Hand-over after the visit to a biologics quality-control lab.

They release antibody batches and must show the charge variants of each one. They want an imaged capillary isoelectric focusing analyzer: a benchtop instrument that focuses the protein in a capillary and photographs the whole separation. Their own autosampler feeds it and a PC runs it. We plan 200 a year.

What they need:
- Bench space left of the autosampler: 320 mm wide, 380 deep, 750 high, door shut, cords not counted. Two people carry it, so 25 kg at most.
- At least 45 mm of separation seen at once at 280 nm, at 500 V/cm or more. Their methods are validated on coated silica capillary, 0.36 mm outside, 0.1 bore.
- At most 20 µL of sample a run, including 0.4 m of line outside. The autosampler pushes at 2 bar and stalls at 4. Nothing may leak.
- Bands stay put during ten minutes of focusing.
- The autosampler and its line stay at earth potential.
- Operators change the separation capillary in gloves, without tools or re-aligning, and no pull exceeds 20 N.
- The light source wears out. A technician changes it from the front without reaching the mains.
- Opening the working space removes high voltage and UV before a 12 mm finger fits in. IEC 61010-1 applies.
- Spilt dilute acid or base must not reach the electrics. Surfaces are wiped with 70% ethanol. Room 15 to 35 °C.

It connects to: the autosampler's 0.36 mm capillary, sleeved to 1/16 inch, in 10-32 coned fittings; one 12 x 32 mm vial kept inside; an IEC C14 cord at 120 or 230 V; USB-B.

Works cost should stay under 9,000 euros.

We assemble and test instruments ourselves. Around us are machine shops, moulders and casters, sheet-metal firms, platers, printing bureaus, glass and optics workshops, spring makers, electronics assemblers and the usual catalogues.

## Design

**Where 390 mm of light path can go**

The image fixes the layout. I want 50 mm of capillary in view, which leaves some margin over 45. A line camera with 1024 pixels of 0.025 mm is 25.6 mm long, so a 60 mm quartz objective at half size fits the image on it. At that scale the capillary and the sensor stand about 270 mm apart. With the lighting below the capillary and the camera body above, the path is 390 mm from the light's exit to the camera's back.

Laid flat, that exceeds the 380 mm depth before any cover is added. Mirrors could fold it, but each is another UV surface to align and keep clean. So I stand the path upright and build a tower, 660 mm high. The capillary then lies level, about 226 mm above the bench, with open electrolyte tanks on top of it.

The optics need a stiffer back than a cabinet sheet. Per unit width, an 8 mm aluminium plate is (8/1.5)³ x 70/200 = 53 times as stiff in bending as 1.5 mm steel. The plate is 6061, 157 x 519 mm, and carries everything on the optical axis. Stage, camera shelf and fibre bracket are screwed and dowelled to it. The plate hangs on a folded steel bulkhead that divides the cabinet: wet work in front, mains and supplies behind.

**Light without heat**

A 30 W deuterium lamp directly under the capillary would give the shortest path, but its heat would rise through the separation. I put the lamp at the top, in a finned aluminium house, and bring the light down through a quartz fibre bundle. Two condenser lenses and a 280 nm filter sit in a coupler under the lamp. At the bottom the light spreads over a 58 x 14 mm silica lens, which turns it through the slit towards the objective.

The bundle is made of 0.1 mm fibres because of its bends. At about 29 mm radius each fibre carries 72,000 x 0.05/29 = 124 MPa, and a solid 0.8 mm fibre would carry eight times that.

The fan draws air in through the grille, past the lamp and out at the rear. The feeds add up to 4.5 A at 12 V, or about 68 W from the mains at 80% efficiency. At half the fan's free flow of 64 m³/h the air warms by about 6 K.

**Keeping the liquid still**

If the line stayed open, a 10 mm difference in level would act on about 1.1 m of 0.1 mm bore. That moves water at d²Δp/(32µL) = 0.03 mm/s, or some 17 mm in ten minutes. The line has to be shut.

A bought chromatography valve is built for hundreds of bar and would take a large share of the cost target. We need 4 bar and I design for 5, so I make a small rotary valve: a PEEK rotor with one groove against a lapped PEEK stator with an 8 mm face. At four bar the liquid could push the two apart with at most 0.4 x 50 = 20 N. The spring gives 13.5 N/mm x 6.5 mm = 88 N. With a friction coefficient of 0.3 at 2.7 mm mean radius, the seal takes about 70 N mm to turn, and the gear motor gives 250. A set screw in the shaft's collar meets the flanks of a notch in the body, 90 degrees apart.

The dialysis fibres in the tanks still pass water, so the outlet level matters too. The outlet line ends in a small bottle inside the waste vial. The bottle stays brim-full and overflows, and its holder slides over 15 mm beside a scale.

**3.5 kV next to an earthed autosampler**

The column is 58 mm long, so 3.5 kV gives 603 V/cm. With the high voltage on the anode, at the inlet end, the liquid would carry it to the valve and the autosampler. I earth the anode and drive the cathode negative.

Both platinum wires hang from a hinged PEEK arm. Lowered, its foam pads close the tanks and press the cartridge down with about 2 N each. With 2 ml in a tank the wires dip 5 mm. A sprung pin locks the arm up or down.

**Changing the capillary without re-aligning**

The capillary, slit, tanks and dialysis fibres form one cartridge on a quartz plate. A ball plunger pushes the plate's front edge against two pins, and a third pin sets it lengthwise and stops it lying down the wrong way round. The slit's image is 0.05 mm wide on pixels 0.5 mm tall, so a cartridge may sit 0.45 mm off at the slit and still be read. The camera slides 0.75 mm each way for aiming, once, at assembly.

**A cabinet for 200 a year**

Sides, bulkhead, rear panel, cap and plinth are 1.5 mm steel and the base is 2 mm, all laser-cut, powder-coated and, except for the flat rear panel, folded. That needs no dedicated tools; it asks for one bend radius for each thickness and holes clear of the bends.

The bowed upper cover and door could be injection moulded, but 200 a year would not repay moulds of that size. They are polyurethane, vacuum-cast in soft tools, with even 4 mm walls, open backs and brass inserts for the threads.

The camera shelf, fibre bracket, stage, lamp house and sill are milled 6061, anodised black. That asks for rounded inside corners and stock drills. The tanks are clear polysulfone, milled.

I buy the lamp and its supply, high-voltage module, 12 V supply, camera, lenses, gear motor, fan, hinges, catch and tube fittings.

The upper cover hangs in two keyholes of the cap and is held by two screws that can be reached only with the door open. Behind it the lamp comes out on two screws and a plug, and the mains stays behind the bulkhead.

**Order of assembly**

Feet, supply, board and sill go on the base. The optical plate is built up on the bench and screwed to the bulkhead, then lamp house, stage and valve follow. The bulkhead is stood on the base and wired. Sides and plinth follow and the sill's ends are sealed to the sides, then come vial, cartridge and arm. Rear panel, cap, upper cover and door close it, and tests of earth, interlock and leaks come last.

**Check against the brief**

- Size: met. 289 wide over the hinges, 340 deep from grille to mains switch, 660 high, within 320, 380 and 750.
- Mass: met, about 20 kg of the 25 allowed.
- View and field: met, 50 mm and 603 V/cm, where 45 and 500 are asked. The capillary is coated silica, 0.36 mm outside and 0.1 bore, as in their methods. Evenness of light is to be tested.
- Sample: to be tested. The bores hold 8.6 µL and the groove, passages and joints about 3, so one filling is 12 µL. I plan 17 to displace the old liquid.
- Leaks at 4 bar: the spring has four times the force needed; to be tested.
- Still bands: to be tested.
- Autosampler at earth: met by the earthed anode while its tank is filled and its lead whole. With a dry tank or a broken lead the column could carry the voltage to the inlet; that is to be tested. A plastic union would pass it on, so the union ahead of the cartridge is stainless steel. It leaves with the cartridge, so the steel clip it snaps into earths it through plinth and base, where toothed washers bite through the paint. The high-voltage module gives 0.2 mA at most, so even 1,000 ohms on that way would lift the line by only 0.2 V. A union left out of its clip isn't earthed, so a switch at the clip, pressed by the union and wired in series with the door's, must keep the high voltage off without it. Whether the steel suits acid and sample is to be tested.
- Capillary change: no tools. The camera accepts 0.45 mm at the slit, but how far the glued slits scatter on their plates isn't shown. A gluing jig that keeps them within it is to be worked out. Of the pulls worked out, the arm's knob is the hardest at an estimated 16 N, mostly pin friction under the pads' load. Pressing the arm down first brings it to about 4 N. The union's pull out of its steel clip isn't worked out and must stay within 20 N too. To be tested.
- Light source from the front: met. The bulkhead's open holes there are at most 17 mm wide and lie over 270 mm above the mains inlet.
- Interlock: missed with the upper cover off. With it on, the bolt in the door presses the switch by 1.75 mm, so the switch is free when the door's edge has moved 1.75 x 283/270 = 1.8 mm. How fast the high voltage drains is to be tested. With the upper cover off, the door can still be shut and would enable the lamp, so the cord must be pulled first. A second switch, pressed by the upper cover and wired in series with the door's, must keep lamp and high voltage off. The cover drops its last 6 mm into the keyholes, so a bolt like the door's would strike the plunger from the side. Where that drop can press a switch, with what stroke despite the castings' scatter, and how its wires run are to be worked out.
- IEC 61010-1: missed. The insulation distance at the arm counts on dry pads. It must suffice with wet pads too; the length is to be worked out and may make the arm larger. The rest is to be tested.
- Spills: four slots at the bulkhead's foot let liquid fall to the bench, and a hose drains the valve. The 6 mm bridges between the slots are a weak spot, and so are the gaps under the bulkhead's two ends. So a sill 12 mm high stands behind them, from one cabinet side to the other, sealed with silicone, and keeps what gets through from the supplies. The slots reach 2.5 mm behind the bulkhead to drain it. To be tested, with the ethanol wipe and the temperature range.
- Connections: the fittings, vial cup and C14 inlet are provided, and the rear panel has an opening for the board's USB-B socket. The 12 V supply takes 100 to 240 V, which covers both mains voltages.
- Cost: not costed. Quotes for all parts and our own hours must be added up against the 9,000 euros before release. Soft-tool covers, folded sheet, bought modules and our own low-pressure valve serve it.

One trade-off lies in the shop. The cabinet's sheets are too large or limp to tumble, so their edges are brushed as flat blanks, and that step is easy to miss. A missed edge cuts hands, so each sheet's drawing calls for the brushing and for a check of the edges before folding.

The model that follows has neither the upper cover's switch, nor the one at the union's clip, nor an arm worked out for wet pads. We can't release it before all three are in it.

design.py (build123d, millimetres) builds the pieces and their assembly, and ends with product, the parts list, where each made piece names the folder of its shop programs. Its other words: bodies: what moves as one, the first standing still; joins: how the copies of a body hold; joints: a tree, each at 0 in the pose drawn; after: joints that move first; holds_by: the pair that keeps a setting, or hand, or load; stops: copies that meet at the end of a range; followers: pushed along until they touch; springs: their two ends; order: each copy with the way it comes from, and how far; show: about six seconds of the product at work; comes_out: pulls right out; yearly: how many are made in a year; spec: the ratings, loads, sizes and flows of such a product; harnesses: wires and cables with their ends, holds and runs, cut to length. Part 1 of 3:

FILE: design.py
"""Imaged capillary isoelectric focusing analyzer. The front faces +x; the door is hinged at -y."""
import math
from functools import cache

from build123d import *


X, Y, Z = Vector(1, 0, 0), Vector(0, 1, 0), Vector(0, 0, 1)
BOTH = (-1, 1)
CUT = Mode.SUBTRACT
UP = (Align.CENTER, Align.CENTER, Align.MIN)
DOWN = (Align.CENTER, Align.CENTER, Align.MAX)
PITCH = {2.5: 0.45, 3: 0.5, 4: 0.7, 5: 0.8, 6: 1}
CLEAR = {2.5: 2.7, 3: 3.4, 4: 4.5}
DEEP, LONG_M3 = {3: 7, 4: 9.5}, 9.5  # blind threads
CLINCH = {3: (4.2, 6.3, 1.5), 4: (5.4, 7.9, 2), 6: (8.7, 11, 4)}  # hole, body, height
DOWEL_L, DOWEL_DEEP, DOWEL_SEAT, DOWEL_HOLE = 12, 6, 2.98, 3.05  # a 3 m6 pin is tight in its seat and slides in its hole
WASHER = {3: (7, 3.2, 0.5), 4: (9, 4.3, 0.8)}  # ISO 7089
TOOTHED = {3: (6, 3.2, 0.4), 4: (8, 4.3, 0.5)}  # these bite through the paint

# Cabinet. Its sheets and covers share one origin, on the floor under the middle of the sides' front flanges.
HALF, DEPTH, BOTTOM, TOP = 140, 226, 50, 660
SHEET, COATED = 1.5, 1.7
BEND = 2 * SHEET  # outside radius
RETURN, FLANGE_Y = 20, 129  # the sides' flanges, and the line of their screws
SIDE_TOP = TOP - BEND
CAP_SKIRT, CAP_OVER, CAP_CORNER = 30, 2, 4
STUD_X = -40
STUD_ZS = [98 + 121 * k + s * 6 for k in range(5) for s in BOTH]
REAR_ZS = (80, 270, 460, 642)
FLOOR_SCREWS = [(x, s * 122) for s in BOTH for x in (-170, -30)]
BASE_T, BASE_BACK, BASE_FRONT, BASE_HALF, BASE_SKIRT = 2, -222, 58, 132, 20
APRON_HALF, APRON_Z = 87, 21
DRAIN_X, DRAIN_SLOT, DRAIN_PITCH = -7.5, (52, 10), 58  # spills fall through at the bulkhead's foot, on both sides of it
SILL_BACK, SILL_FRONT, SILL_H, SILL_HALF, SILL_FOOT, SILL_STEP = -19, -13, 12, 136.5, 114, 2
DRAIN, GROMMET_HOLE = Vector(-27, 94, BOTTOM), 10  # a leak of the valve is piped out here
FEET = [(x, s * 111) for x in (40, -202) for s in BOTH]
FOOT_D, FOOT_H = 42, 17
SOLE_T = 1.5
PLINTH_TOP, RIM_H, RIM_HALF, RIM_X = 178, 8, 89.5, 64.5
EAR_Z = PLINTH_TOP + 8.5
PLINTH_SCREWS = [(47, s * 70) for s in BOTH]
CLIP, CLIP_TURN = Vector(54, 102, PLINTH_TOP), 20

# Covers
WALL, COVER_BACK, COVER_SIDE, BOW = 4, 1, 74, 22
BOW_R = (HALF**2 + BOW**2) / (2 * BOW)
COVER_Z, DOOR_Z, DOOR_TOP, LEDGE_Z, LEDGE = 402, 181, 399, 312, 8
PANEL_HALF, PANEL_T, PANEL_Z = 86, 10, 272
PANEL_PLAY = 0.6  # round the door's panel, for the scatter of two castings and their paint
LOUVRE_ZS, LOUVRE_H, LOUVRE_DEEP, VENT_HALF = [617.5 - 10 * k for k in range(8)], 5.5, 6, 70
NAME_W, NAME_H, NAME_Z, NAME_X, TRIM_T = 76, 17, 640, 103, 1
GRILLE_SCREWS = [(s * 60, z) for s in BOTH for z in (430, 636)]
PANEL_SCREWS = [(s * 60, z) for s in BOTH for z in (290, 380)]
BOSS_BEHIND = 6
LUG_Y, LUG_Z, LUG_T = 127, 394, 6
HANGERS, HANGER_SUNK, HANGER_LIFT = [(s * 100, 642) for s in BOTH], 4, 6  # the upper cover hooks into keyholes of the cap, and so holds it down
STRIP_Y, STRIP_Z, STRIP_L, STRIP_H, SIGNAL_PITCH = -111, 445, 46, 16, 20
LIGHT = Vector(22, 87, COVER_Z + WALL)
LINE_Z = 430  # the transfer capillary leaves at the right
PULL_Y, PULL_W, PULL_T, PULL_Z, PULL_H, PULL_LIP = 116.5, 21.5, 10, 357.5, 82, 3
PULL_SCREWS, PULL_THREAD = [(5, s * 29) for s in BOTH], 6
PULL_FOOT, PULL_RECESS, PULL_PAD = 10, 9, 15  # the door is hollowed behind the lip, so that a fingertip has 16
HINGE_X, HINGE_Y, HINGE_ZS, HINGE_L, KNUCKLE = 4, -143, (214, 364), 40, 8
HINGE_HOLES, HINGE_PIN = (-15, 0, 15), KNUCKLE - 2 * SHEET
CATCH_X, CATCH_Y, CATCH_Z = 24.5, 120.5, 355
CATCH_HOLES, STRIKE_HOLES, STRIKE_T = 39, 33, 1.2
BRACKET_ZS = (CATCH_Z - 10, CATCH_Z + 10)
SWITCH = Vector(-26, 132.5, 306.3)
SWITCH_HOLES = [(SWITCH.X - s * 5.15, SWITCH.Z - s * 11.1) for s in BOTH]
FINGER = Vector(5, SWITCH.Y - 5.15, SWITCH.Z - 6.3)  # a bolt in the door, set and locked so that it presses the switch
FINGER_HOLE_Y, FINGER_HOLE, SWITCH_PRESS = FINGER.Y + 0.4, 11, 1.75

# Optical plate. What it carries has its origin on the plate's face, in line with the optical axis.
PLATE_X, PLATE_T, AXIS_Y, REACH = -10, 8, 10, 38
PLATE_LEFT, PLATE_RIGHT, PLATE_LOW, PLATE_HIGH = -82, 75, 106, 625
BULKHEAD_X, WINDOW_HALF = PLATE_X + SHEET, 61
PLATE_SCREWS = [(y, z) for y in (-74, 68) for z in (125, 312, 540)]
FIBRE_Y, FIBRE_CLIP_ZS = -64.5, (150, 344, 430)
STAGE_Z, STAGE_H, STAGE_FRONT, STAGE_LEFT, STAGE_RIGHT = 214, 40, 56, -70, 58
STAGE_NOTCH, CORNER = (14, -60), 5.5
STAGE_SCREWS, STAGE_DOWELS = [(s * 45, -20) for s in BOTH], [(s * 30, -20) for s in BOTH]
FLUTE_Y, FLUTE_W, FLUTE_TOP, FLUTE_DEEP = 49, 4, -3, 3
TUNNEL_X, TUNNEL_HALF, LENS_SEAT = 30, 27, 6
LENS_L, LENS_W, LENS_R, LENS_T = 58, 14, 42, 14  # f 85 at 280 nm: it lights the whole slit and gathers its light into the objective
LENS_PLAY, LENS_RELIEF = 0.1, 4
CHANNEL_X, CHANNEL_W, CHANNEL_Y = 41, 18, -53
CLAMP_Y, CLAMP_Z, DROP, LIFT = -60, -17, 5, 10
CUP, CUP_DROP, CUP_RIGHT, CUP_D, CUP_DEEP = (46, 65.5), 10, 74, 12.3, 20  # takes a 12 x 32 vial
LEAD_IN = 0.5  # at the mouths of both vial seats
POINTER_Z, TICK_L, TICK_DEEP = -12, 4, 0.2
TICK_ZS = [POINTER_Z + k for k in range(-DROP, LIFT + 1)]
DECK_T, DECK_LEDGE, DECK_LEDGE_H, LEDGE_CHAMFER = 10, 20.5, 6, 1.5
DECK_SCREWS = [(50, 53.5), (28, 53.5), (24, -63)]
FRONT_PINS, KEY_PIN, PIN_HOLE = [(53, s * 22.5) for s in BOTH], (32, 44), 2.95
BALL_Z, BALL_D, BALL_STROKE, BALL_PRESS, BALL_RELIEF = 1.5, 2.5, 0.8, 0.4, 10  # a plunger in the ledge presses the cartridge on the front pins
COVER_SCREWS = [(s * 40, -5) for s in BOTH]
VIAL_D, VIAL_H, VIAL_WALL, VIAL_HEEL, VIAL_AT, VIAL_HOLE, VIAL_SEAT = 22, 40, 1, 3, (41, -83.6), 22.5, 26
BOTTLE = [(5, VIAL_WALL / 2), (5, 29), (2.25, 34), (2.25, VIAL_H)]  # stands in the vial: its neck holds the outlet line, and it overflows at a steady level
HOLDER_H, HOLDER_LEFT, HOLDER_RIGHT, TONGUE_R, TONGUE_PLAY = 30, -97, STAGE_LEFT - 0.3, 6, 0.2
HOOD_X, HOOD_HALF, HOOD_Z, HOOD_H = 60, 34, 361, 63
HOOD_SCREWS = [(s * 41, z) for s in BOTH for z in (11, 55)]
SHELF_Z, BRACKET_Z, MOUNT_T = 480, 126, 10
BRACKET_SCREWS, BRACKET_DOWELS = [(s * 7, -MOUNT_T / 2) for s in BOTH], [(s * 14, -MOUNT_T / 2) for s in BOTH]
SHELF_HALF, HEEL_T, HEEL_H, HEEL_THREAD = 25, 12, 25, 13.5  # the tall heel keeps the camera square to the plate
SHELF_SCREWS, SHELF_DOWELS = [(s * 12, z) for s in BOTH for z in (-5, 19)], [(s * 20, 7) for s in BOTH]
CAMERA_SCREWS = [(REACH + a * 19, b * 19) for a in BOTH for b in BOTH]
AIM_HOLE = 4.5  # the camera is slid until the slit lies on its sensor, then clamped
HOUSE_Y, HOUSE_Z, HOUSE_HALF, HOUSE_END, LAMP_X = -40, 585, 25, 42, 27
HOUSE_X, HOUSE_START, LAMP_BORE, LAMP_DEEP = 60, -20, 32, 58
FIN_YS, FIN_GAP, FIN_DEEP = range(-14, 37, 10), 7, 13
HOUSE_SCREWS = [(12, s * 20) for s in BOTH]
LAMP_SCREWS = [(LAMP_X, s * 20.5) for s in BOTH]
LAMP_PIN = Vector(LAMP_X - 20.5, HOUSE_END, 0)  # turns the lamp's window to the coupler
COUPLER_D, COUPLER_L, COUPLER_THREAD, COUPLER_PITCH, COUPLER_NOSE, OPTIC_SEAT = 24, 21, 20, 1, 7, -10
OPTIC_D, APERTURE, FILTER_T, SPACER_L = 12.7, 11, 3, 5
CONDENSER_R, CONDENSER_T = 9.2, 4.3  # two f 20 lenses, belly to belly, fill the light guide's NA of 0.3; the slit's ends need 0.27
CONDENSER_RIM = CONDENSER_T - CONDENSER_R + math.sqrt(CONDENSER_R**2 - APERTURE**2 / 4)
CONDENSER_Z = OPTIC_SEAT + FILTER_T
RING_Z = CONDENSER_Z + 2 * CONDENSER_RIM + SPACER_L
SMA_D, SMA_PITCH = 6.35, 25.4 / 36  # SMA 905 fibre adapter, 1/4-36
RING_D, RING_PITCH = 13.6, 0.635  # retaining ring, 0.535-40
POST = Vector(BULKHEAD_X, 95, 351)
POST_L, POST_BACK, POST_HOLE, POST_SCREWS = 22, 10, (2.5, 2), (-6, 6)  # the hole: off the nose's centre, across
POST_EYE_Y, POST_EYE = 4.5, (3, 3.5)  # across, deep

# Electrode arm, about its pivot
PIVOT_X, PIVOT_Z, PIVOT_R, PIVOT_L = 7, 251, 5, 40
PIVOT_SCREWS = (-6, 6)
EAR_OUT, BAR_IN, BAR_OUT = 25.8, 6.5, 23
PAD_Y, PAD_W, PAD_IN, PAD_OUT, PAD_T = 33.5, 18, 9, 38, 6  # soft foam, 20 kPa at 30 %: 2 N on each tank
WIRE_X, WIRE_D, WIRE_L, WIRE_HOLE, BUSH_Z, BUSH_HOLE = 23, 0.5, 23, 0.6, 249.5, 10
WELL_D, WELL_X, LEAD_HOLE = 5, 16, 1.1  # the terminals go in from the tips, lead first, and are potted; the hole grips the lead
EAR_HOLE, LATCH_HOLE, LATCH_PLAY = 4.02, 3, 0.03  # close fits, so that their play leaves the pads squeezed
LATCH_D, LATCH_TIP, LATCH_BACK, LATCH_PULL, LATCH_SEAT = 6 - LATCH_PLAY, 2.5, 11, 3, 19
KNOB_D, KNOB_END = 10, 27.5
LATCH_BORES = [(3.1, BAR_OUT), (4.8, LATCH_SEAT), (6, LATCH_BACK + LATCH_PULL)]  # across, end
LATCH_SPRING = {"wire": 0.4, "outer": 4.4, "active_coils": 6, "free_length": 12, "fitted_length": LATCH_SEAT - LATCH_BACK}

# Cartridge, about the optical axis at the deck's face
SLIDE_T, SLIDE_BEVEL, KEY_HOLE = 2, 0.5, 3.3
SLIDE_OUTLINE = [(-17.1, -59), (13.5, -59), (13.5, 50), (-17.1, 50)]  # too long to lie down anywhere but over the key pin
TANK_L, TANK_W, TANK_H, TANK_WALL, TANK_X, TANK_NOTCH = 22.5, 16, 15.8, 1.5, -5.25, 0.7
SLIT_L, FOIL_L, FOIL_T, FOIL_VEE = 50, 52, 0.3, 0.15
TANK_Y = (FOIL_L + TANK_W) / 2
CAPILLARY_D, CAPILLARY_BORE, MEMBRANE_BORE = 0.36, 0.1, 0.4
COLUMN_HALF, MEMBRANE_GAP, STUB_L = 29, 4, 17
COLUMN_Z = SLIDE_T + FOIL_T - FOIL_VEE + CAPILLARY_D / math.sqrt(2)  # the column is bonded into the slit's 90 degree bevel, which centres it

# Valve, along its own z from the body's front face
VALVE = Vector(PLATE_X, 94, 251)
VALVE_D, VALVE_L, VALVE_BORE = 35, 40, 19.5
STATOR_H, STATOR_SEAT, SEAL_Z = 13, 4.5, -2
PORT_R, PORT_TILT = 2.5, 25
PORT_D, PORT_PITCH = 4.83, 0.794  # 10-32 coned port for 1/16 inch tube
PORT_FLOOR, PORT_CONE, PORT_CORE, PORT_THREAD, PORT_MOUTH, FERRULE, SLEEVE_L = 3, 5.2, 8.5, 9.7, 14.7, 5.6, 40
ROTOR_T, HEAD_T, SHAFT_D, SHAFT_END = 3, 5, 7.97, -37
MOTOR_BORE, MOTOR_FLAT, MOTOR_DEEP = 4.06, 1.53, 9  # slides on the motor's D shaft, so that the spring follows the seal's wear
BEARING_D, BEARING_W, BEARING_Z, SHOULDER_Z, STOP_Z, SWING = 19, 6, -29, -31, -34, 90
COLLAR_D, COLLAR_BORE, COLLAR_T, STOP_HOLE, STOP_SEAT = 18, 8, 5, 3.1, 3
WEEP, WEEP_FACE = Vector(0, -16.7, -6), 10  # a leak at the seal leaves by an M5 barb here, ahead of the bearing
BEARING_SEAT = BEARING_D - 0.01
HEAD_Z = SEAL_Z - ROTOR_T - HEAD_T
NOTCH_DEEP = VALVE_L + STOP_Z + 2.5
VALVE_POSTS = [(10, s * 30) for s in BOTH]
VALVE_PLATE_T, MOTOR_SCREW_R, MOTOR_END, ENCODER_L = 2, 8.5, -53.7, 10
VALVE_SPRING = {"wire": 1.6, "outer": 11.8, "active_coils": 4, "free_length": 19.5, "fitted_length": HEAD_Z - BEARING_Z - BEARING_W}  # 88 N, 1.9 MPa on the seal

# Electrics
SUPPLY = Vector(-100, 56, BOTTOM + 8)
SUPPLY_HOLES = [(SUPPLY.X + a * 52.5, SUPPLY.Y + b * 38.5) for a in BOTH for b in BOTH]
BOARD, BOARD_L, BOARD_W, BOARD_T = Vector(-169, -55, BOTTOM + 8), 110, 90, 1.6
BOARD_HOLES = [(x, s * 39) for x in (-41, 49) for s in BOTH]
SOCKETS = {"J1": (24, 36), "J3": (44, -12), "J4": (-4, -38), "J5": (34, -28), "J6": (-30, -36), "J7": (44, 11)}  # pin 1, on the board
EARTH, FRAME_EARTH, RETURN_EARTH = [Vector(-208 + 16 * k, 8, BOTTOM) for k in range(3)]  # the inlet alone; supply and rear panel; 0 V
BOND = Vector(-DEPTH, 15, 150)
STRAP = Vector(-50, -60, BOTTOM), Vector(PLATE_X, -60, 88)  # earths the bulkhead and what it carries
INLET_Y, INLET_Z, FAN_Z, FAN_HOLES = 56, 170, 570, 71.5
INLET_LUGS, INLET_T = (-20, 20), 3
DRIVER_Z, DRIVER_HOLES = 410, [(a * 55, b * 30) for a in BOTH for b in BOTH]
HV_Z, HV_HOLES = 320, [(s * 44, 0) for s in BOTH]
CABLE_BUSHES = [(108, 585), (-105, 480)]
TIE_MOUNTS = [  # piece, place, the way it faces, the way the wires run
    *[("Bulkhead-1", Vector(PLATE_X, y, z), -X, Z) for y, z in ((-100, 170), (-100, 290), (-100, 410), (124, 150), (124, 240), (108, 553))],
    ("Bulkhead-1", Vector(PLATE_X, 40, 92), -X, Y),
    *[("Rear panel-1", Vector(-DEPTH, -70, z), X, Z) for z in (450, 305, 160)],
    *[("Upper cover-1", Vector(68, y, COVER_Z + WALL), Z, Y) for y in (-45, 30)],
    ("Base-1", Vector(-70, -28, BOTTOM), Z, X),
    ("Base-1", Vector(-206, 58, BOTTOM), Z, Y),
    *[("Optical plate-1", Vector(PLATE_X - PLATE_T, AXIS_Y + s * PAD_Y, 280), -X, Z) for s in BOTH]]


def at(point, way=Z, across=None):
    """A place whose z points along way."""
    return Location(Plane(Vector(point), x_dir=across or (Y if abs(way.X) > 0.9 else X), z_dir=way))


def on_plate(z, y=0):
    return Pos(PLATE_X, AXIS_Y + y, z)


def polar(r, degrees):
    return r * math.cos(math.radians(degrees)), r * math.sin(math.radians(degrees))


def bow_x(y, proud=0):
    """The covers' bowed face at y."""
    return COVER_SIDE + BOW - BOW_R + math.sqrt((BOW_R + proud) ** 2 - y**2)


def block(x0, x1, y0, y1, z0, z1, mode=Mode.ADD):
    with Locations(((x0 + x1) / 2, (y0 + y1) / 2, (z0 + z1) / 2)):
        Box(abs(x1 - x0), abs(y1 - y0), abs(z1 - z0), mode=mode)


def rods(points, way, d, length, mode=Mode.ADD):
    with Locations(*[at(p, way) for p in points]):
        Cylinder(d / 2, length, align=UP, mode=mode)


def holes(points, way, d, depth):
    rods(points, way, d, depth, CUT)


def tapped(points, way, d, depth=None):
    """Blind threads, drilled two pitches deeper."""
    depth = depth or DEEP[d]
    holes(points, way, d, depth)
    holes(points, way, d - PITCH[d], depth + 2 * PITCH[d])


def reamed(point, way, d, depth):
    """A blind fit, drilled a little deeper."""
    holes([point], way, d, depth)
    holes([point], way, round(d - 0.15, 1), depth + 0.5)


def dowel_seats(places):
    """In a face that lies on the optical plate."""
    for y, z in places:
        reamed((0, y, z), X, DOWEL_SEAT, DOWEL_DEEP)


def corners_at(sketch, *points):
    return [sketch.vertices().sort_by_distance((*p, 0))[0] for p in points]


def turned(profile):
    with BuildPart() as part:
        with BuildSketch(Plane.XZ):
            Polygon(*profile, align=None)
        revolve(axis=Axis.Z)
    return part.part


def tube(outer, inner, length, z=0):
    return turned([(inner / 2, z), (outer / 2, z), (outer / 2, z + length), (inner / 2, z + length)])


def flange(start, end, flat, leg, length, wings=(0, 0), t=SHEET):
    """A square bend along the outside corner from start to end. The parent face runs off along flat, the leg along leg; wings lengthen the leg to close a corner."""
    start, span = Vector(start), Vector(end) - Vector(start)
    along = span.normalized()
    with BuildPart() as part:
        with BuildSketch(Plane(start, x_dir=flat, z_dir=flat.cross(leg))):
            with Locations((2 * t, 2 * t)):
                Circle(2 * t)
                Circle(t, mode=CUT)
            Rectangle(2 * t, 2 * t, align=Align.MIN, mode=Mode.INTERSECT)
        extrude(amount=span.length, dir=along)
        with BuildSketch(Plane(start - along * wings[0] + leg * 2 * t, x_dir=flat, z_dir=flat.cross(leg))):
            Rectangle(t, length - 2 * t, align=Align.MIN)
        extrude(amount=span.length + sum(wings), dir=along)
    return part.part


def bowed(proud, half, z0, z1, corner=0, back=COVER_BACK):
    """A prism with the covers' bowed face."""
    with BuildPart() as part:
        with BuildSketch(Plane.XY.offset(z0)) as plan:
            with BuildLine():
                Polyline((bow_x(half, proud), -half), (back, -half), (back, half), (bow_x(half, proud), half))
                ThreePointArc((bow_x(half, proud), half), (bow_x(0, proud), 0), (bow_x(half, proud), -half))
            make_face()
            if corner:
                fillet(plan.vertices().group_by(Axis.X)[-1], corner)
        extrude(amount=z1 - z0)
    return part.part


# Sheet metal

def make_base():
    r, under = 2 * BASE_T, BOTTOM - BASE_T
    with BuildPart() as base:
        block(BASE_BACK + r, BASE_FRONT - r, r - BASE_HALF, BASE_HALF - r, under, BOTTOM)
        for s, x in zip(BOTH, (BASE_BACK, BASE_FRONT)):
            add(flange((x, r + 1 - BASE_HALF, BOTTOM), (x, BASE_HALF - r - 1, BOTTOM), -s * X, -Z, BASE_SKIRT, (r + 1, r + 1), BASE_T))
            add(flange((BASE_BACK + r + 1, s * BASE_HALF, BOTTOM), (BASE_FRONT - r - 1, s * BASE_HALF, BOTTOM), -s * Y, -Z, BASE_SKIRT, (2.5, 2.5), BASE_T))
        block(BASE_FRONT - BASE_T, BASE_FRONT, -APRON_HALF, APRON_HALF, APRON_Z, BOTTOM - BASE_SKIRT)
        block(BASE_FRONT - BASE_T, BASE_FRONT, -60, -47, 28, 41, CUT)
        holes([(x, y, under) for x, y in FEET], Z, CLINCH[6][0], BASE_T)
        holes([(x, y, under) for x, y in FLOOR_SCREWS], Z, CLINCH[4][0], BASE_T)
        holes([(x, y, under) for x, y in PLINTH_SCREWS + SUPPLY_HOLES], Z, CLEAR[3], BASE_T)
        holes([(BOARD.X + x, BOARD.Y + y, under) for x, y in BOARD_HOLES], Z, CLINCH[3][0], BASE_T)
        holes([EARTH, FRAME_EARTH, RETURN_EARTH, STRAP[0]], -Z, 4, BASE_T)
        holes([DRAIN], -Z, GROMMET_HOLE, BASE_T)
        with BuildSketch(Plane.XY.offset(under)), Locations((DRAIN_X, 0)), GridLocations(0, DRAIN_PITCH, 1, 4):
            SlotOverall(*DRAIN_SLOT, rotation=90)
        extrude(amount=BASE_T, mode=CUT)
    return base.part


def side_panel(s):
    y = s * HALF
    with BuildPart() as side:
        block(BEND - DEPTH, -BEND, y, y - s * SHEET, BOTTOM + BEND, SIDE_TOP)
        for x, flat, top in ((0, -X, TOP - CAP_SKIRT + 2), (-DEPTH, X, SIDE_TOP)):
            add(flange((x, y, BOTTOM + BEND + 1), (x, y, top), flat, -s * Y, RETURN))
        add(flange((BEND + 1 - DEPTH, y, BOTTOM), (-BEND - 1, y, BOTTOM), Z, -s * Y, RETURN + 5))
        holes([(STUD_X, y, z) for z in STUD_ZS], -s * Y, 4, SHEET)
        holes([(-DEPTH, s * FLANGE_Y, z) for z in REAR_ZS], X, CLINCH[4][0], SHEET)
        holes([(a, b, BOTTOM) for a, b in FLOOR_SCREWS if b * s > 0], Z, CLEAR[4], SHEET)
        holes([(0, s * LUG_Y, LUG_Z)], -X, CLINCH[4][0], SHEET)
        holes([(0, s * FLANGE_Y, EAR_Z)], -X, CLINCH[3][0], SHEET)
    return side.part


def make_left_side():
    with BuildPart() as side:
        add(side_panel(-1))
        for z in HINGE_ZS:
            block(-BEND - 1, 0, -HALF, BEND + 1 - HALF, z - HINGE_L / 2 - 1, z + HINGE_L / 2 + 1, CUT)
            holes([(0, -FLANGE_Y, z + dz) for dz in HINGE_HOLES], -X, CLINCH[3][0], SHEET)
    return side.part


def make_right_side():
    with BuildPart() as side:
        add(side_panel(1))
        holes([(0, FLANGE_Y, z) for z in BRACKET_ZS], -X, CLINCH[3][0], SHEET)
        holes([(0, FINGER_HOLE_Y, FINGER.Z)], -X, FINGER_HOLE, SHEET)
    return side.part


def make_bulkhead():
    half, low = HALF - SHEET, BOTTOM + BEND + 1
    with BuildPart() as bulkhead:
        block(PLATE_X, BULKHEAD_X, BEND - half, half - BEND, low, TOP - SHEET)
        block(PLATE_X, BULKHEAD_X, -114, 114, BOTTOM, low)
        for s in BOTH:
            add(flange((BULKHEAD_X, s * half, low), (BULKHEAD_X, s * half, SIDE_TOP), -s * Y, -X, 42))
            holes([(STUD_X, s * half, z) for z in STUD_ZS], -s * Y, CLEAR[4], SHEET)
        holes([(x, half, z) for x, z in SWITCH_HOLES], -Y, CLINCH[3][0], SHEET)
        with BuildSketch(Plane.YZ.offset(PLATE_X)):
            with Locations((AXIS_Y, (PLATE_LOW + PLATE_HIGH) / 2)):
                RectangleRounded(2 * WINDOW_HALF, PLATE_HIGH - PLATE_LOW - 14, 2)
            with Locations((VALVE.Y, VALVE.Z)):
                Circle(VALVE_D / 2 + 1)
            with Locations(*[(AXIS_Y + y, z) for y, z in PLATE_SCREWS], *[(AXIS_Y + PLATE_SCREWS[0][0], z) for z in FIBRE_CLIP_ZS]):
                Circle(CLEAR[4] / 2)
            with Locations(*[(VALVE.Y + y, VALVE.Z + z) for y, z in VALVE_POSTS]):
                Circle(2)
            with Locations(*[(POST.Y, POST.Z + z) for z in POST_SCREWS]):
                Circle(CLEAR[3] / 2)
            with Locations((FINGER_HOLE_Y, FINGER.Z)):
                Circle(FINGER_HOLE / 2)
            with Locations((STRAP[1].Y, STRAP[1].Z)):
                Circle(2)
            with Locations(*CABLE_BUSHES):
                Circle(10.1)
            with Locations((-102, HOUSE_Z - 5)), GridLocations(0, 10, 1, 9):  # cooling air
                SlotOverall(50, 6)
            with Locations((0, 641)), GridLocations(56, 10, 3, 2):
                SlotOverall(50, 6)
        extrude(amount=SHEET, mode=CUT)
    return bulkhead.part


def make_rear_panel():
    with BuildPart() as panel:
        with BuildSketch(Plane.YZ.offset(-DEPTH - SHEET)):
            with Locations((0, (BOTTOM + SIDE_TOP) / 2)):
                RectangleRounded(2 * (HALF - 2), SIDE_TOP - BOTTOM, 2)
            with Locations(*[(s * FLANGE_Y, z) for s in BOTH for z in REAR_ZS], *[(a * FAN_HOLES / 2, FAN_Z + b * FAN_HOLES / 2) for a in BOTH for b in BOTH]):
                Circle(CLEAR[4] / 2, mode=CUT)
            for dz in range(-30, 31, 6):
                with Locations((0, FAN_Z + dz)):
                    SlotOverall(round(2 * math.sqrt(38**2 - dz**2)), 4, mode=CUT)
            with Locations((INLET_Y, 100)), GridLocations(0, 8, 1, 5):
                SlotOverall(70, 4, mode=CUT)
            with Locations((INLET_Y, INLET_Z)):
                RectangleRounded(27.5, 47.5, 1, mode=CUT)  # IEC C14 inlet
            with Locations(*[(INLET_Y + y, INLET_Z) for y in INLET_LUGS]):
                Circle(CLEAR[3] / 2, mode=CUT)
            with Locations((BOND.Y, BOND.Z)):
                Circle(2, mode=CUT)
            with Locations((BOARD.Y, BOARD.Z + BOARD_T + 5.5)):
                RectangleRounded(15, 14, 1, mode=CUT)  # USB-B
        extrude(amount=SHEET)
    return panel.part


def make_top_cap():
    half, back = HALF + CAP_OVER, -DEPTH - 2 * SHEET
    with BuildPart() as cap:
        block(back + BEND, -BEND, BEND - half, half - BEND, TOP - SHEET, TOP)
        for s, x in zip(BOTH, (back, 0)):
            add(flange((back + BEND + 1, s * half, TOP), (-BEND - 1, s * half, TOP), -s * Y, -Z, CAP_SKIRT, (BEND + 1, BEND + 1)))
            add(flange((x, BEND + 1 - half, TOP), (x, half - BEND - 1, TOP), -s * X, -Z, CAP_SKIRT - CAP_CORNER, (2.2, 2.2)))
        fillet(cap.edges().filter_by(Axis.Y).group_by(Axis.Z)[0].group_by(Axis.X)[0], CAP_CORNER)
        holes([(back, s * FLANGE_Y, REAR_ZS[-1]) for s in BOTH], X, CLEAR[4], SHEET)
        with BuildSketch(Plane.YZ):  # keyholes
            for y, z in HANGERS:
                SlotCenterPoint((y, z + HANGER_LIFT / 2), (y, z), 5)
                with Locations((y, z + HANGER_LIFT)):
                    Circle(4.25)
        extrude(amount=-SHEET, mode=CUT)
    return cap.part


def make_plinth():
    front, under, inside = COVER_SIDE, PLINTH_TOP - SHEET, HALF - BEND - 1
    with BuildPart() as plinth:
        block(front - SHEET, front, BEND - HALF, HALF - BEND, BOTTOM + BEND, PLINTH_TOP - BEND)
        add(flange((front, -inside, PLINTH_TOP), (front, inside, PLINTH_TOP), -Z, -X, front - BEND, (2.2, 2.2)))
        add(flange((front, -inside, BOTTOM), (front, inside, BOTTOM), Z, -X, 34))
        with BuildSketch(Plane.XY.offset(under)):
            RectangleRounded(2 * RIM_X, 2 * RIM_HALF, BEND)
        extrude(amount=SHEET, mode=CUT)
        for s in BOTH:
            add(flange((front, s * HALF, BOTTOM + BEND + 1), (front, s * HALF, PLINTH_TOP - BEND - 1), -s * Y, -X, front - COVER_BACK, (BEND + 1, BEND + 1)))
            add(flange((0, s * RIM_HALF, under), (0, s * (FLANGE_Y + 6.5), under), X, Z, 11.5))
            with BuildSketch(Plane.YZ):
                with Locations((s * (FLANGE_Y - 1), EAR_Z + 1)):
                    RectangleRounded(15, 11, 3)
            extrude(amount=SHEET)
        holes([(0, s * FLANGE_Y, EAR_Z) for s in BOTH], X, CLEAR[3], SHEET)
        holes([(x, y, BOTTOM) for x, y in PLINTH_SCREWS], Z, CLINCH[3][0], SHEET)
        holes([(x, y, BOTTOM) for x, y in FEET[:2]], Z, 10, SHEET)
        holes([CLIP], -Z, CLEAR[4], SHEET)
    return plinth.part


def make_rim():
    low, high = PLINTH_TOP - SHEET, PLINTH_TOP + RIM_H
    with BuildPart() as rim:
        block(RIM_X - SHEET, RIM_X, BEND - RIM_HALF, RIM_HALF - BEND, low, high)
        for s in BOTH:
            add(flange((RIM_X, s * RIM_HALF, low), (RIM_X, s * RIM_HALF, high), -s * Y, -X, RIM_X))
    return rim.part


def make_hood():
    with BuildPart() as hood:
        block(HOOD_X - SHEET, HOOD_X, BEND - HOOD_HALF, HOOD_HALF - BEND, BEND, HOOD_H)
        add(flange((HOOD_X, BEND + 1 - HOOD_HALF, 0), (HOOD_X, HOOD_HALF - BEND - 1, 0), Z, -X, HOOD_X - 0.5, (2.2, 2.2)))
        for s in BOTH:
            add(flange((HOOD_X, s * HOOD_HALF, BEND + 1), (HOOD_X, s * HOOD_HALF, HOOD_H), -s * Y, -X, HOOD_X - BEND, (BEND + 1, 0)))
            add(flange((0, s * (HOOD_HALF - SHEET), 0), (0, s * (HOOD_HALF - SHEET), HOOD_H), X, s * Y, 14))
        holes([(0, y, z) for y, z in HOOD_SCREWS], X, CLEAR[3], SHEET)
        holes([(REACH, 0, 0)], Z, 28, SHEET)
    return hood.part


def make_catch_bracket():
    y = CATCH_Y - SHEET
    with BuildPart() as bracket:
        block(0, SHEET, y + BEND, FLANGE_Y + 6, -25, 25)
        add(flange((0, y, -25), (0, y, 25), Y, X, CATCH_X - 2))
        holes([(0, FLANGE_Y, z - CATCH_Z) for z in BRACKET_ZS], X, CLEAR[3], SHEET)
        holes([(CATCH_X - 7.9, y, s * CATCH_HOLES / 2) for s in BOTH], Y, CLEAR[3], SHEET)
    return bracket.part


def make_valve_plate():
    with BuildPart() as plate:
        with BuildSketch():
            RectangleRounded(VALVE_D + 5, 74, 5)
            Circle(6.1, mode=CUT)
            with PolarLocations(MOTOR_SCREW_R, 2, 90):
                Circle(CLEAR[2.5] / 2, mode=CUT)
            with Locations(*BODY_SCREWS):
                Circle(CLEAR[3] / 2, mode=CUT)
            with Locations(*VALVE_POSTS):
                Circle(CLEAR[4] / 2, mode=CUT)
        extrude(amount=VALVE_PLATE_T)
    return plate.part


def make_stage_cover():
    with BuildPart() as cover:
        with BuildSketch():
            with Locations((0, -(STAGE_H + DECK_T) / 2)):
                RectangleRounded(96, STAGE_H + DECK_T, 3)
            with Locations(*COVER_SCREWS):
                Circle(CLEAR[3] / 2, mode=CUT)
        extrude(amount=SHEET)
    return cover.part


def make_signal_strip():
    with BuildPart() as strip:
        with BuildSketch():
            RectangleRounded(STRIP_L, STRIP_H, 1)
            with GridLocations(SIGNAL_PITCH, 0, 2, 1):
                Circle(4.1, mode=CUT)
        extrude(amount=TRIM_T)
    return strip.part


def make_nameplate():
    with BuildPart() as plate:
        with BuildSketch():
            RectangleRounded(NAME_W, NAME_H, 1)
        extrude(amount=TRIM_T)
    return plate.part


# Cast covers

STRIP_TURN = math.degrees(math.asin(STRIP_Y / BOW_R))
STRIP = Pos(bow_x(STRIP_Y), STRIP_Y, STRIP_Z) * Rot(0, 0, STRIP_TURN) * at((-1.6, 0, 0), X)
SIGNALS = [STRIP * Pos(s * SIGNAL_PITCH / 2, 0, TRIM_T) for s in BOTH]
COVER_INSERTS = [(HANGER_SUNK, y, z) for y, z in HANGERS]
DOOR_INSERTS = [(KNUCKLE, -FLANGE_Y, z + dz) for z in HINGE_ZS for dz in HINGE_HOLES[::2]] + [(CATCH_X + STRIKE_T, CATCH_Y + 7, CATCH_Z + s * STRIKE_HOLES / 2) for s in BOTH]
INSERT = {3: (5, 9), 4: (6, 9)}  # outside, length


def boss_faces(screws):
    return [(round(bow_x(y) - BOSS_BEHIND, 1), y, z) for y, z in screws]


def make_upper_cover():
    with BuildPart() as cover:
        add(bowed(0, HALF, COVER_Z, TOP, 4))
        fillet(cover.edges().group_by(Axis.Z)[-1].sort_by(Axis.X)[1:], 3)
        add(bowed(PANEL_T, PANEL_HALF, TOP - WALL, TOP, 2, COVER_SIDE))  # lip over the grille
        add(bowed(-WALL, HALF - WALL, COVER_Z + WALL, TOP - WALL, 2, 0), mode=CUT)
        block(COVER_SIDE, 110, -VENT_HALF, VENT_HALF, LOUVRE_ZS[-1] - 4, LOUVRE_ZS[0] + 4, CUT)
        block(0, PLATE_X + HOOD_X + 2, AXIS_Y - HOOD_HALF - 2, AXIS_Y + HOOD_HALF + 2, COVER_Z, COVER_Z + WALL, CUT)
        block(0, LIGHT.X + 5, LIGHT.Y - 21, LIGHT.Y + 21, COVER_Z, LIGHT.Z, CUT)
        block(0, 4, AXIS_Y + FIBRE_Y - 5, AXIS_Y + FIBRE_Y + 5, COVER_Z, LIGHT.Z, CUT)
        block(0, 6, HALF - WALL, HALF, LINE_Z - 3, LINE_Z + 3, CUT)
        with BuildSketch(Plane.YZ):
            with Locations(*[(s * LUG_Y, LUG_Z) for s in BOTH]):
                Circle(6.5)
                Rectangle(13, COVER_Z + WALL - LUG_Z, align=(Align.CENTER, Align.MIN))
                Circle(CLEAR[4] / 2, mode=CUT)
        extrude(amount=LUG_T)
        for y, z in HANGERS:
            block(0, bow_x(y) - 2, y - 6, y + 6, z - 6, TOP - WALL)
        holes(COVER_INSERTS, X, *INSERT[3])
        holes(COVER_INSERTS, -X, CLEAR[4], HANGER_SUNK)
        rods(boss_faces(GRILLE_SCREWS), X, 9, BOSS_BEHIND - 1)
        holes(boss_faces(GRILLE_SCREWS), X, CLEAR[3], 2 * BOSS_BEHIND)
        with Locations(STRIP):
            Box(STRIP_L, STRIP_H + 4, WALL, align=DOWN)
            Box(STRIP_L + 0.6, STRIP_H + 0.6, 5, align=UP, mode=CUT)
        with Locations(*SIGNALS):
            Cylinder(4.1, 20, mode=CUT)
    return cover.part


def centre_panel(z0, z1, hollow_to, screws):
    """A bowed panel, hollow behind up to hollow_to, with a boss for each screw."""
    with BuildPart() as panel:
        add(bowed(PANEL_T, PANEL_HALF, z0, z1, 2))
        add(bowed(PANEL_T - WALL, PANEL_HALF - WALL, z0 + WALL, hollow_to), mode=CUT)
        rods(boss_faces(screws), X, 9, BOSS_BEHIND + PANEL_T - 2)
        add(bowed(0, HALF, z0, z1), mode=CUT)
        holes(boss_faces(screws), X, 2.3, BOSS_BEHIND + 7.6)
    return panel.part


def make_grille():
    with BuildPart() as grille:
        add(centre_panel(COVER_Z, TOP - WALL - 0.3, LOUVRE_ZS[-1] - 10, GRILLE_SCREWS))
        for z in LOUVRE_ZS:
            low, high = z - LOUVRE_H / 2, z + LOUVRE_H / 2
            add(bowed(2 * PANEL_T, HALF, low, high) - bowed(PANEL_T - LOUVRE_DEEP, HALF, low, high), mode=CUT)
            block(COVER_SIDE, 110, -VENT_HALF, VENT_HALF, low, high, CUT)
        with Locations(at((NAME_X, 0, NAME_Z), X)):
            Box(NAME_W + 0.6, NAME_H + 0.6, 5, align=UP, mode=CUT)
    return grille.part


def make_door_panel():
    return centre_panel(PANEL_Z, DOOR_TOP, DOOR_TOP - WALL, PANEL_SCREWS)


def make_door():
    inner, beyond, pull_low = HALF - WALL, COVER_SIDE + 2 * BOW, PULL_Z - PULL_H / 2
    with BuildPart() as hollow:
        add(bowed(-WALL, inner, DOOR_Z + WALL, DOOR_TOP - WALL, 2, 0))
        add(bowed(LEDGE - WALL, inner, DOOR_Z + WALL, PANEL_Z - WALL, 2, 0))
        block(0, RIM_X + 4.5, -inner, inner, DOOR_Z, DOOR_TOP)  # top and bottom are open behind a lip
        block(COVER_SIDE - PULL_PAD, beyond, PULL_Y - WALL, inner, pull_low - WALL, DOOR_TOP, CUT)
        for x, y, z in (*DOOR_INSERTS, FINGER):
            block(x, beyond, y - math.copysign(5, y), math.copysign(inner, y), z - 5, z + 5, CUT)
    with BuildPart() as door:
        add(bowed(LEDGE, HALF, DOOR_Z, LEDGE_Z, 4, SHEET))
        block(0, beyond, -PANEL_HALF - PANEL_PLAY, PANEL_HALF + PANEL_PLAY, PANEL_Z - PANEL_PLAY, LEDGE_Z, CUT)
        add(bowed(0, HALF, DOOR_Z, DOOR_TOP, 4, SHEET))
        add(hollow.part, mode=CUT)
        block(COVER_SIDE, beyond, PULL_Y - 0.3, HALF, pull_low - 0.3, DOOR_TOP, CUT)
        block(COVER_SIDE - PULL_RECESS, beyond, PULL_Y + PULL_FOOT, HALF, pull_low + WALL, DOOR_TOP - WALL, CUT)
        holes([(COVER_SIDE, PULL_Y + y, PULL_Z + z) for y, z in PULL_SCREWS], -X, CLEAR[3], PULL_PAD)
        for z in HINGE_ZS:
            block(0, KNUCKLE + 1.5, -HALF, -inner, z - HINGE_L / 2 - 1, z + HINGE_L / 2 + 1, CUT)
        holes(DOOR_INSERTS, X, *INSERT[3])
        holes([FINGER], X, *INSERT[4])
        rods(boss_faces(PANEL_SCREWS), X, 9, BOSS_BEHIND - 1)
        holes(boss_faces(PANEL_SCREWS), X, CLEAR[3], 2 * BOSS_BEHIND)
    return door.part


# Milled pieces

def make_sill():
    """Keeps liquid that passes the bulkhead from the supplies; its ends reach over the sides' flanges."""
    with BuildPart() as sill:
        block(SILL_BACK, SILL_FRONT, -SILL_HALF, SILL_HALF, BOTTOM, BOTTOM + SILL_H)
        for s in BOTH:
            block(SILL_BACK, SILL_FRONT, s * SILL_FOOT, s * SILL_HALF, BOTTOM, BOTTOM + SILL_STEP, CUT)
    return sill.part


def make_door_pull():
    with BuildPart() as pull:
        block(0, PULL_T, 0, PULL_W, -PULL_H / 2, PULL_H / 2)
        fillet(pull.edges().filter_by(Axis.X), 2)
        block(0, PULL_T - PULL_LIP, PULL_FOOT, PULL_W, -PULL_H / 2, PULL_H / 2, CUT)  # room for the fingertips
        tapped([(0, y, z) for y, z in PULL_SCREWS], X, 3, PULL_THREAD)
    return pull.part


PLATE_THREADS = {4: PLATE_SCREWS + [(PLATE_SCREWS[0][0], z) for z in FIBRE_CLIP_ZS],
                 3: [(y, HOOD_Z + z) for y, z in HOOD_SCREWS] + [(y, DRIVER_Z + z) for y, z in DRIVER_HOLES] + [(y, HV_Z + z) for y, z in HV_HOLES]}
MOUNT_HOLES = [(y + dy, z + dz) for dy, dz, screws in ((0, STAGE_Z, STAGE_SCREWS), (0, SHELF_Z, SHELF_SCREWS), (0, BRACKET_Z, BRACKET_SCREWS), (HOUSE_Y, HOUSE_Z, HOUSE_SCREWS)) for y, z in screws]
MOUNT_DOWELS = [(y, z + dz) for dz, dowels in ((STAGE_Z, STAGE_DOWELS), (SHELF_Z, SHELF_DOWELS), (BRACKET_Z, BRACKET_DOWELS)) for y, z in dowels]


def make_optical_plate():
    with BuildPart() as plate:
        with BuildSketch(Plane.YZ):
            with Locations(((PLATE_LEFT + PLATE_RIGHT) / 2, (PLATE_LOW + PLATE_HIGH) / 2)):
                RectangleRounded(PLATE_RIGHT - PLATE_LEFT, PLATE_HIGH - PLATE_LOW, 3)
            with Locations((VALVE.Y - AXIS_Y, VALVE.Z)):
                Circle(VALVE_D / 2 + 2, mode=CUT)
        extrude(amount=-PLATE_T)
        for d, places in PLATE_THREADS.items():
            holes([(0, y, z) for y, z in places], -X, d, PLATE_T)
        holes([(0, y, z) for y, z in MOUNT_HOLES], -X, CLEAR[4], PLATE_T)
        holes([(0, y, z) for y, z in MOUNT_DOWELS], -X, DOWEL_HOLE, PLATE_T)
        holes([(0, y, PIVOT_Z) for y in PIVOT_SCREWS], -X, CLEAR[3], PLATE_T)
        holes([(0, s * PAD_Y, BUSH_Z) for s in BOTH], -X, BUSH_HOLE, PLATE_T)
    return plate.part


def stage_plan():
    x, y = STAGE_NOTCH
    return [(0, y), (x, y), (x, STAGE_LEFT), (STAGE_FRONT, STAGE_LEFT), (STAGE_FRONT, STAGE_RIGHT), (0, STAGE_RIGHT)]


def vees(places, into, deep, length):
    """90 degree grooves, each from its place along y."""
    with BuildPart() as part:
        for place in places:
            with BuildSketch(at(place, Y, into)):
                Polygon((0, -deep), (deep, 0), (0, deep), align=None)
            extrude(amount=length)
    return part.part


def lens_seat(play=LENS_PLAY):
    """The cutter runs on past the lens's square corners."""
    width, length = LENS_W + play, LENS_L + play
    with BuildSketch() as seat, Locations((REACH, 0)):
        Rectangle(width, length)
        with GridLocations(width - LENS_RELIEF, 0, 2, 1):
            SlotCenterToCenter(length, LENS_RELIEF, rotation=90)
    return seat.sketch


def flute(s):
    with BuildSketch(Plane.YZ.offset(STAGE_FRONT)) as slot, Locations((s * FLUTE_Y, FLUTE_TOP - STAGE_H / 2)):
        SlotOverall(STAGE_H, FLUTE_W, rotation=90)
    return slot.sketch


def stage_outline():
    back, front, cup_back = CHANNEL_X - CHANNEL_W / 2, CHANNEL_X + CHANNEL_W / 2, 2 * CUP[0] - STAGE_FRONT
    with BuildSketch() as plan:
        Polygon(*stage_plan(), align=None)
        Polygon((cup_back, STAGE_RIGHT), (STAGE_FRONT, STAGE_RIGHT), (STAGE_FRONT, CUP_RIGHT), (cup_back, CUP_RIGHT), align=None)
        chamfer(plan.vertices().group_by(Axis.Y)[-1], 6)
        Polygon((back, STAGE_LEFT), (front, STAGE_LEFT), (front, CHANNEL_Y), (back, CHANNEL_Y), align=None, mode=CUT)
        Polygon((TUNNEL_X, -TUNNEL_HALF), (STAGE_FRONT, -TUNNEL_HALF), (STAGE_FRONT, TUNNEL_HALF), (TUNNEL_X, TUNNEL_HALF), align=None, mode=CUT)
        fillet(corners_at(plan, STAGE_NOTCH, (back, CHANNEL_Y), (front, CHANNEL_Y), (TUNNEL_X, -TUNNEL_HALF), (TUNNEL_X, TUNNEL_HALF), (cup_back, STAGE_RIGHT)), CORNER)
    return plan.sketch


def make_stage():
    with BuildPart() as stage:
        extrude(stage_outline(), amount=-STAGE_H)
        block(0, STAGE_FRONT, STAGE_RIGHT, CUP_RIGHT, -CUP_DROP, 0, CUT)
        with Locations((*CUP, -CUP_DROP)):
            CounterSinkHole(CUP_D / 2, CUP_D / 2 + LEAD_IN, CUP_DEEP, 90)
        extrude(lens_seat(), amount=-LENS_SEAT, mode=CUT)
        for s in BOTH:
            extrude(flute(s), amount=-FLUTE_DEEP, mode=CUT)
        with BuildSketch(Plane.YZ.offset(STAGE_FRONT)):
            with Locations((CLAMP_Y, CLAMP_Z + (LIFT - DROP) / 2)):
                SlotOverall(DROP + LIFT + 4, CLEAR[4], rotation=90)
        extrude(amount=CHANNEL_X + CHANNEL_W / 2 - STAGE_FRONT, mode=CUT)
        add(vees([(STAGE_FRONT, STAGE_LEFT, z) for z in TICK_ZS], -X, TICK_DEEP, TICK_L), mode=CUT)
        tapped([(x, y, 0) for x, y in DECK_SCREWS], -Z, 3)
        tapped([(0, y, z) for y, z in STAGE_SCREWS], X, 4)
        dowel_seats(STAGE_DOWELS)
    return stage.part


def make_deck():
    with BuildPart() as deck:
        with BuildSketch(Plane.XY.offset(-DECK_T)) as plan:
            Polygon(*stage_plan(), align=None)
            fillet(corners_at(plan, STAGE_NOTCH), CORNER)
            add(lens_seat(2), mode=CUT)
        extrude(amount=DECK_T)
        block(0, DECK_LEDGE, STAGE_NOTCH[1], STAGE_RIGHT, 0, DECK_LEDGE_H)
        chamfer(deck.edges().group_by(Axis.Z)[-1].sort_by(Axis.X)[-1], LEDGE_CHAMFER)
        holes([(x, y, 0) for x, y in DECK_SCREWS], -Z, CLEAR[3], DECK_T)
        holes([(x, y, 0) for x, y in (*FRONT_PINS, KEY_PIN)], -Z, PIN_HOLE, DECK_T)
        tapped([(STAGE_FRONT, y, z) for y, z in COVER_SCREWS], -X, 3, LONG_M3)
        tapped([(0, 0, BALL_Z)], X, 4, DECK_LEDGE + 2 * PITCH[4])
        holes([(0, 0, BALL_Z)], X, CLEAR[4], BALL_RELIEF)
    return deck.part

def make_vial_holder():
    """Its origin is the stage's; the tongue slides in the stage's channel."""
    x, y = VIAL_AT
    left, right, half, top = HOLDER_LEFT, HOLDER_RIGHT, CHANNEL_W / 2, HOLDER_H - STAGE_H
    with BuildPart() as holder:
        with BuildSketch(Plane.XY.offset(-STAGE_H)) as plan:
            Polygon((2 * x - STAGE_FRONT, left), (STAGE_FRONT, left), (STAGE_FRONT, right), (2 * x - STAGE_FRONT, right), align=None)
            chamfer(plan.vertices().group_by(Axis.Y)[0], 6)
            back, end = x - half + TONGUE_PLAY, CHANNEL_Y - TONGUE_PLAY
            Polygon((back, right), (x + half, right), (x + half, end), (back, end), align=None)
            fillet(plan.vertices().group_by(Axis.Y)[-1], TONGUE_R)
        extrude(amount=HOLDER_H)
        with Locations((x, y, top)):
            CounterSinkHole(VIAL_HOLE / 2, VIAL_HOLE / 2 + LEAD_IN, VIAL_SEAT, 90)
        add(vees([(STAGE_FRONT, STAGE_LEFT - TICK_L, POINTER_Z)], -X, TICK_DEEP, TICK_L), mode=CUT)
        tapped([(x + half, CLAMP_Y, CLAMP_Z)], -X, 4)
    return holder.part


def nosed_bar(behind, length):
    """A bar along y with a round nose about the origin."""
    with BuildPart() as bar:
        with BuildSketch(Plane.XZ):
            Circle(PIVOT_R)
            Rectangle(behind, 2 * PIVOT_R, align=(Align.MAX, Align.CENTER))
        extrude(amount=length / 2, both=True)
    return bar.part


def make_pivot_block():
    with BuildPart() as pivot:
        add(nosed_bar(PIVOT_X, PIVOT_L))
        for way in (X, Z):
            reamed(way * PIVOT_R, -way, LATCH_HOLE, LATCH_TIP + 0.3)
        for s in BOTH:
            tapped([(0, s * PIVOT_L / 2, 0)], -s * Y, 3, LONG_M3)
        tapped([(-PIVOT_X, y, 0) for y in PIVOT_SCREWS], X, 3)
    return pivot.part


def make_guide_post():
    with BuildPart() as post:
        add(nosed_bar(POST_BACK, POST_L))
        holes([(POST_HOLE[0], -POST_L / 2, 0)], Y, POST_HOLE[1], POST_L)
        holes([(PIVOT_R, POST_EYE_Y, 0)], -X, *POST_EYE)
        tapped([(-POST_BACK, y, 0) for y in POST_SCREWS], X, 3)
    return post.part


def make_electrode_arm():
    inner = PIVOT_L / 2 + 0.2
    with BuildPart() as arm:
        with BuildSketch(Plane.XY.offset(-PIVOT_R)) as plan:
            out, edge = PAD_Y + PAD_W / 2, PAD_Y - PAD_W / 2
            half = [(BAR_IN, 0), (BAR_IN, inner), (-4.5, inner), (-4.5, EAR_OUT), (PAD_IN, EAR_OUT), (PAD_IN, out), (PAD_OUT, out), (PAD_OUT, edge), (BAR_OUT, edge), (BAR_OUT, 9), (BAR_OUT - 2, 6), (BAR_OUT - 2, 0)]
            Polygon(*half[::-1], align=None)
            mirror(about=Plane.XZ)
            fillet(corners_at(plan, *[(x, s * y) for x, y in ((BAR_IN, inner), (PAD_IN, EAR_OUT), (BAR_OUT, edge), (BAR_OUT - 2, 6)) for s in BOTH]), 2.2)
        extrude(amount=2 * PIVOT_R)
        for s in BOTH:
            block(PAD_IN, PAD_OUT, s * edge, s * out, PIVOT_R, PIVOT_X)  # these lie on the plate when the arm is raised
            holes([(0, s * EAR_OUT, 0)], -s * Y, EAR_HOLE, EAR_OUT - inner)
        for d, x in ((WELL_D, WELL_X), (LEAD_HOLE, PAD_IN)):
            holes([(PAD_OUT, s * PAD_Y, 0) for s in BOTH], -X, d, PAD_OUT - x)
        holes([(WIRE_X, s * PAD_Y, -PIVOT_R) for s in BOTH], Z, WIRE_HOLE, PIVOT_R)
        for d, x in LATCH_BORES:
            holes([(BAR_IN, 0, 0)], X, d, x - BAR_IN)
    return arm.part


def make_tank():
    """The plate is its floor; glue fills the notches round the capillaries."""
    with BuildPart() as tank:
        with BuildSketch():
            RectangleRounded(TANK_L, TANK_W, 3.2 + TANK_WALL)
            offset(amount=-TANK_WALL, mode=CUT)
        extrude(amount=TANK_H)
        add(vees([(-TANK_X, -TANK_W / 2, 0)], Z, TANK_NOTCH, TANK_W), mode=CUT)
    return tank.part


def mount_bar(half, length):
    with BuildPart() as bar:
        block(0, length, -half, half, -MOUNT_T, 0)
        fillet(bar.edges().filter_by(Axis.Z).group_by(Axis.X)[-1], 4)
    return bar.part


def make_camera_shelf():
    with BuildPart() as shelf:
        add(mount_bar(SHELF_HALF, REACH + SHELF_HALF))
        block(0, HEEL_T, -SHELF_HALF, SHELF_HALF, 0, HEEL_H)
        holes([(REACH, 0, 0)], -Z, 34, MOUNT_T)
        holes([(x, y, 0) for x, y in CAMERA_SCREWS], -Z, AIM_HOLE, MOUNT_T)
        tapped([(0, y, z) for y, z in SHELF_SCREWS], X, 4, HEEL_THREAD)
        dowel_seats(SHELF_DOWELS)
    return shelf.part


def make_fibre_bracket():
    with BuildPart() as bracket:
        add(mount_bar(18, REACH + 10))
        holes([(REACH, 0, 0)], -Z, SMA_D, MOUNT_T)
        tapped([(0, y, z) for y, z in BRACKET_SCREWS], X, 4)
        dowel_seats(BRACKET_DOWELS)
    return bracket.part


def make_lamp_house():
    with BuildPart() as house:
        block(0, HOUSE_X, HOUSE_START, HOUSE_END, -HOUSE_HALF, HOUSE_HALF)
        for y in FIN_YS:
            block(HOUSE_X - FIN_DEEP, HOUSE_X, y - FIN_GAP / 2, y + FIN_GAP / 2, -HOUSE_HALF, HOUSE_HALF, CUT)
        holes([(LAMP_X, HOUSE_END, 0)], -Y, LAMP_BORE, LAMP_DEEP)
        holes([(LAMP_X, 0, -HOUSE_HALF)], Z, COUPLER_THREAD, HOUSE_HALF)
        tapped([(x, HOUSE_END, z) for x, z in LAMP_SCREWS], -Y, 3)
        reamed(LAMP_PIN, -Y, DOWEL_SEAT, DOWEL_DEEP)
        tapped([(0, y, z) for y, z in HOUSE_SCREWS], X, 4)
    return house.part


# Turned pieces: outlines as (radius, z)

STATOR_SCREWS = [polar(13, 45 + 90 * k) for k in range(4)]
BODY_SCREWS = [polar(14, a) for a in (90, 180, 270)]
DRIVE_PINS, DRIVE_SEAT, DRIVE_HOLE = [polar(6.5, a) for a in (0, 100, 220)], 1.98, 2.1  # uneven: the seal fits one way only
ROTOR_R = VALVE_BORE / 2 - 0.05
PRY_NOTCHES, PRY_D = [polar(ROTOR_R, a) for a in (70, 250)], 4
GROOVE, GROOVE_W, GROOVE_DEEP = [polar(PORT_R, s * 45) for s in BOTH], 1, 0.2  # one only: shut, the column's port faces the plain seal
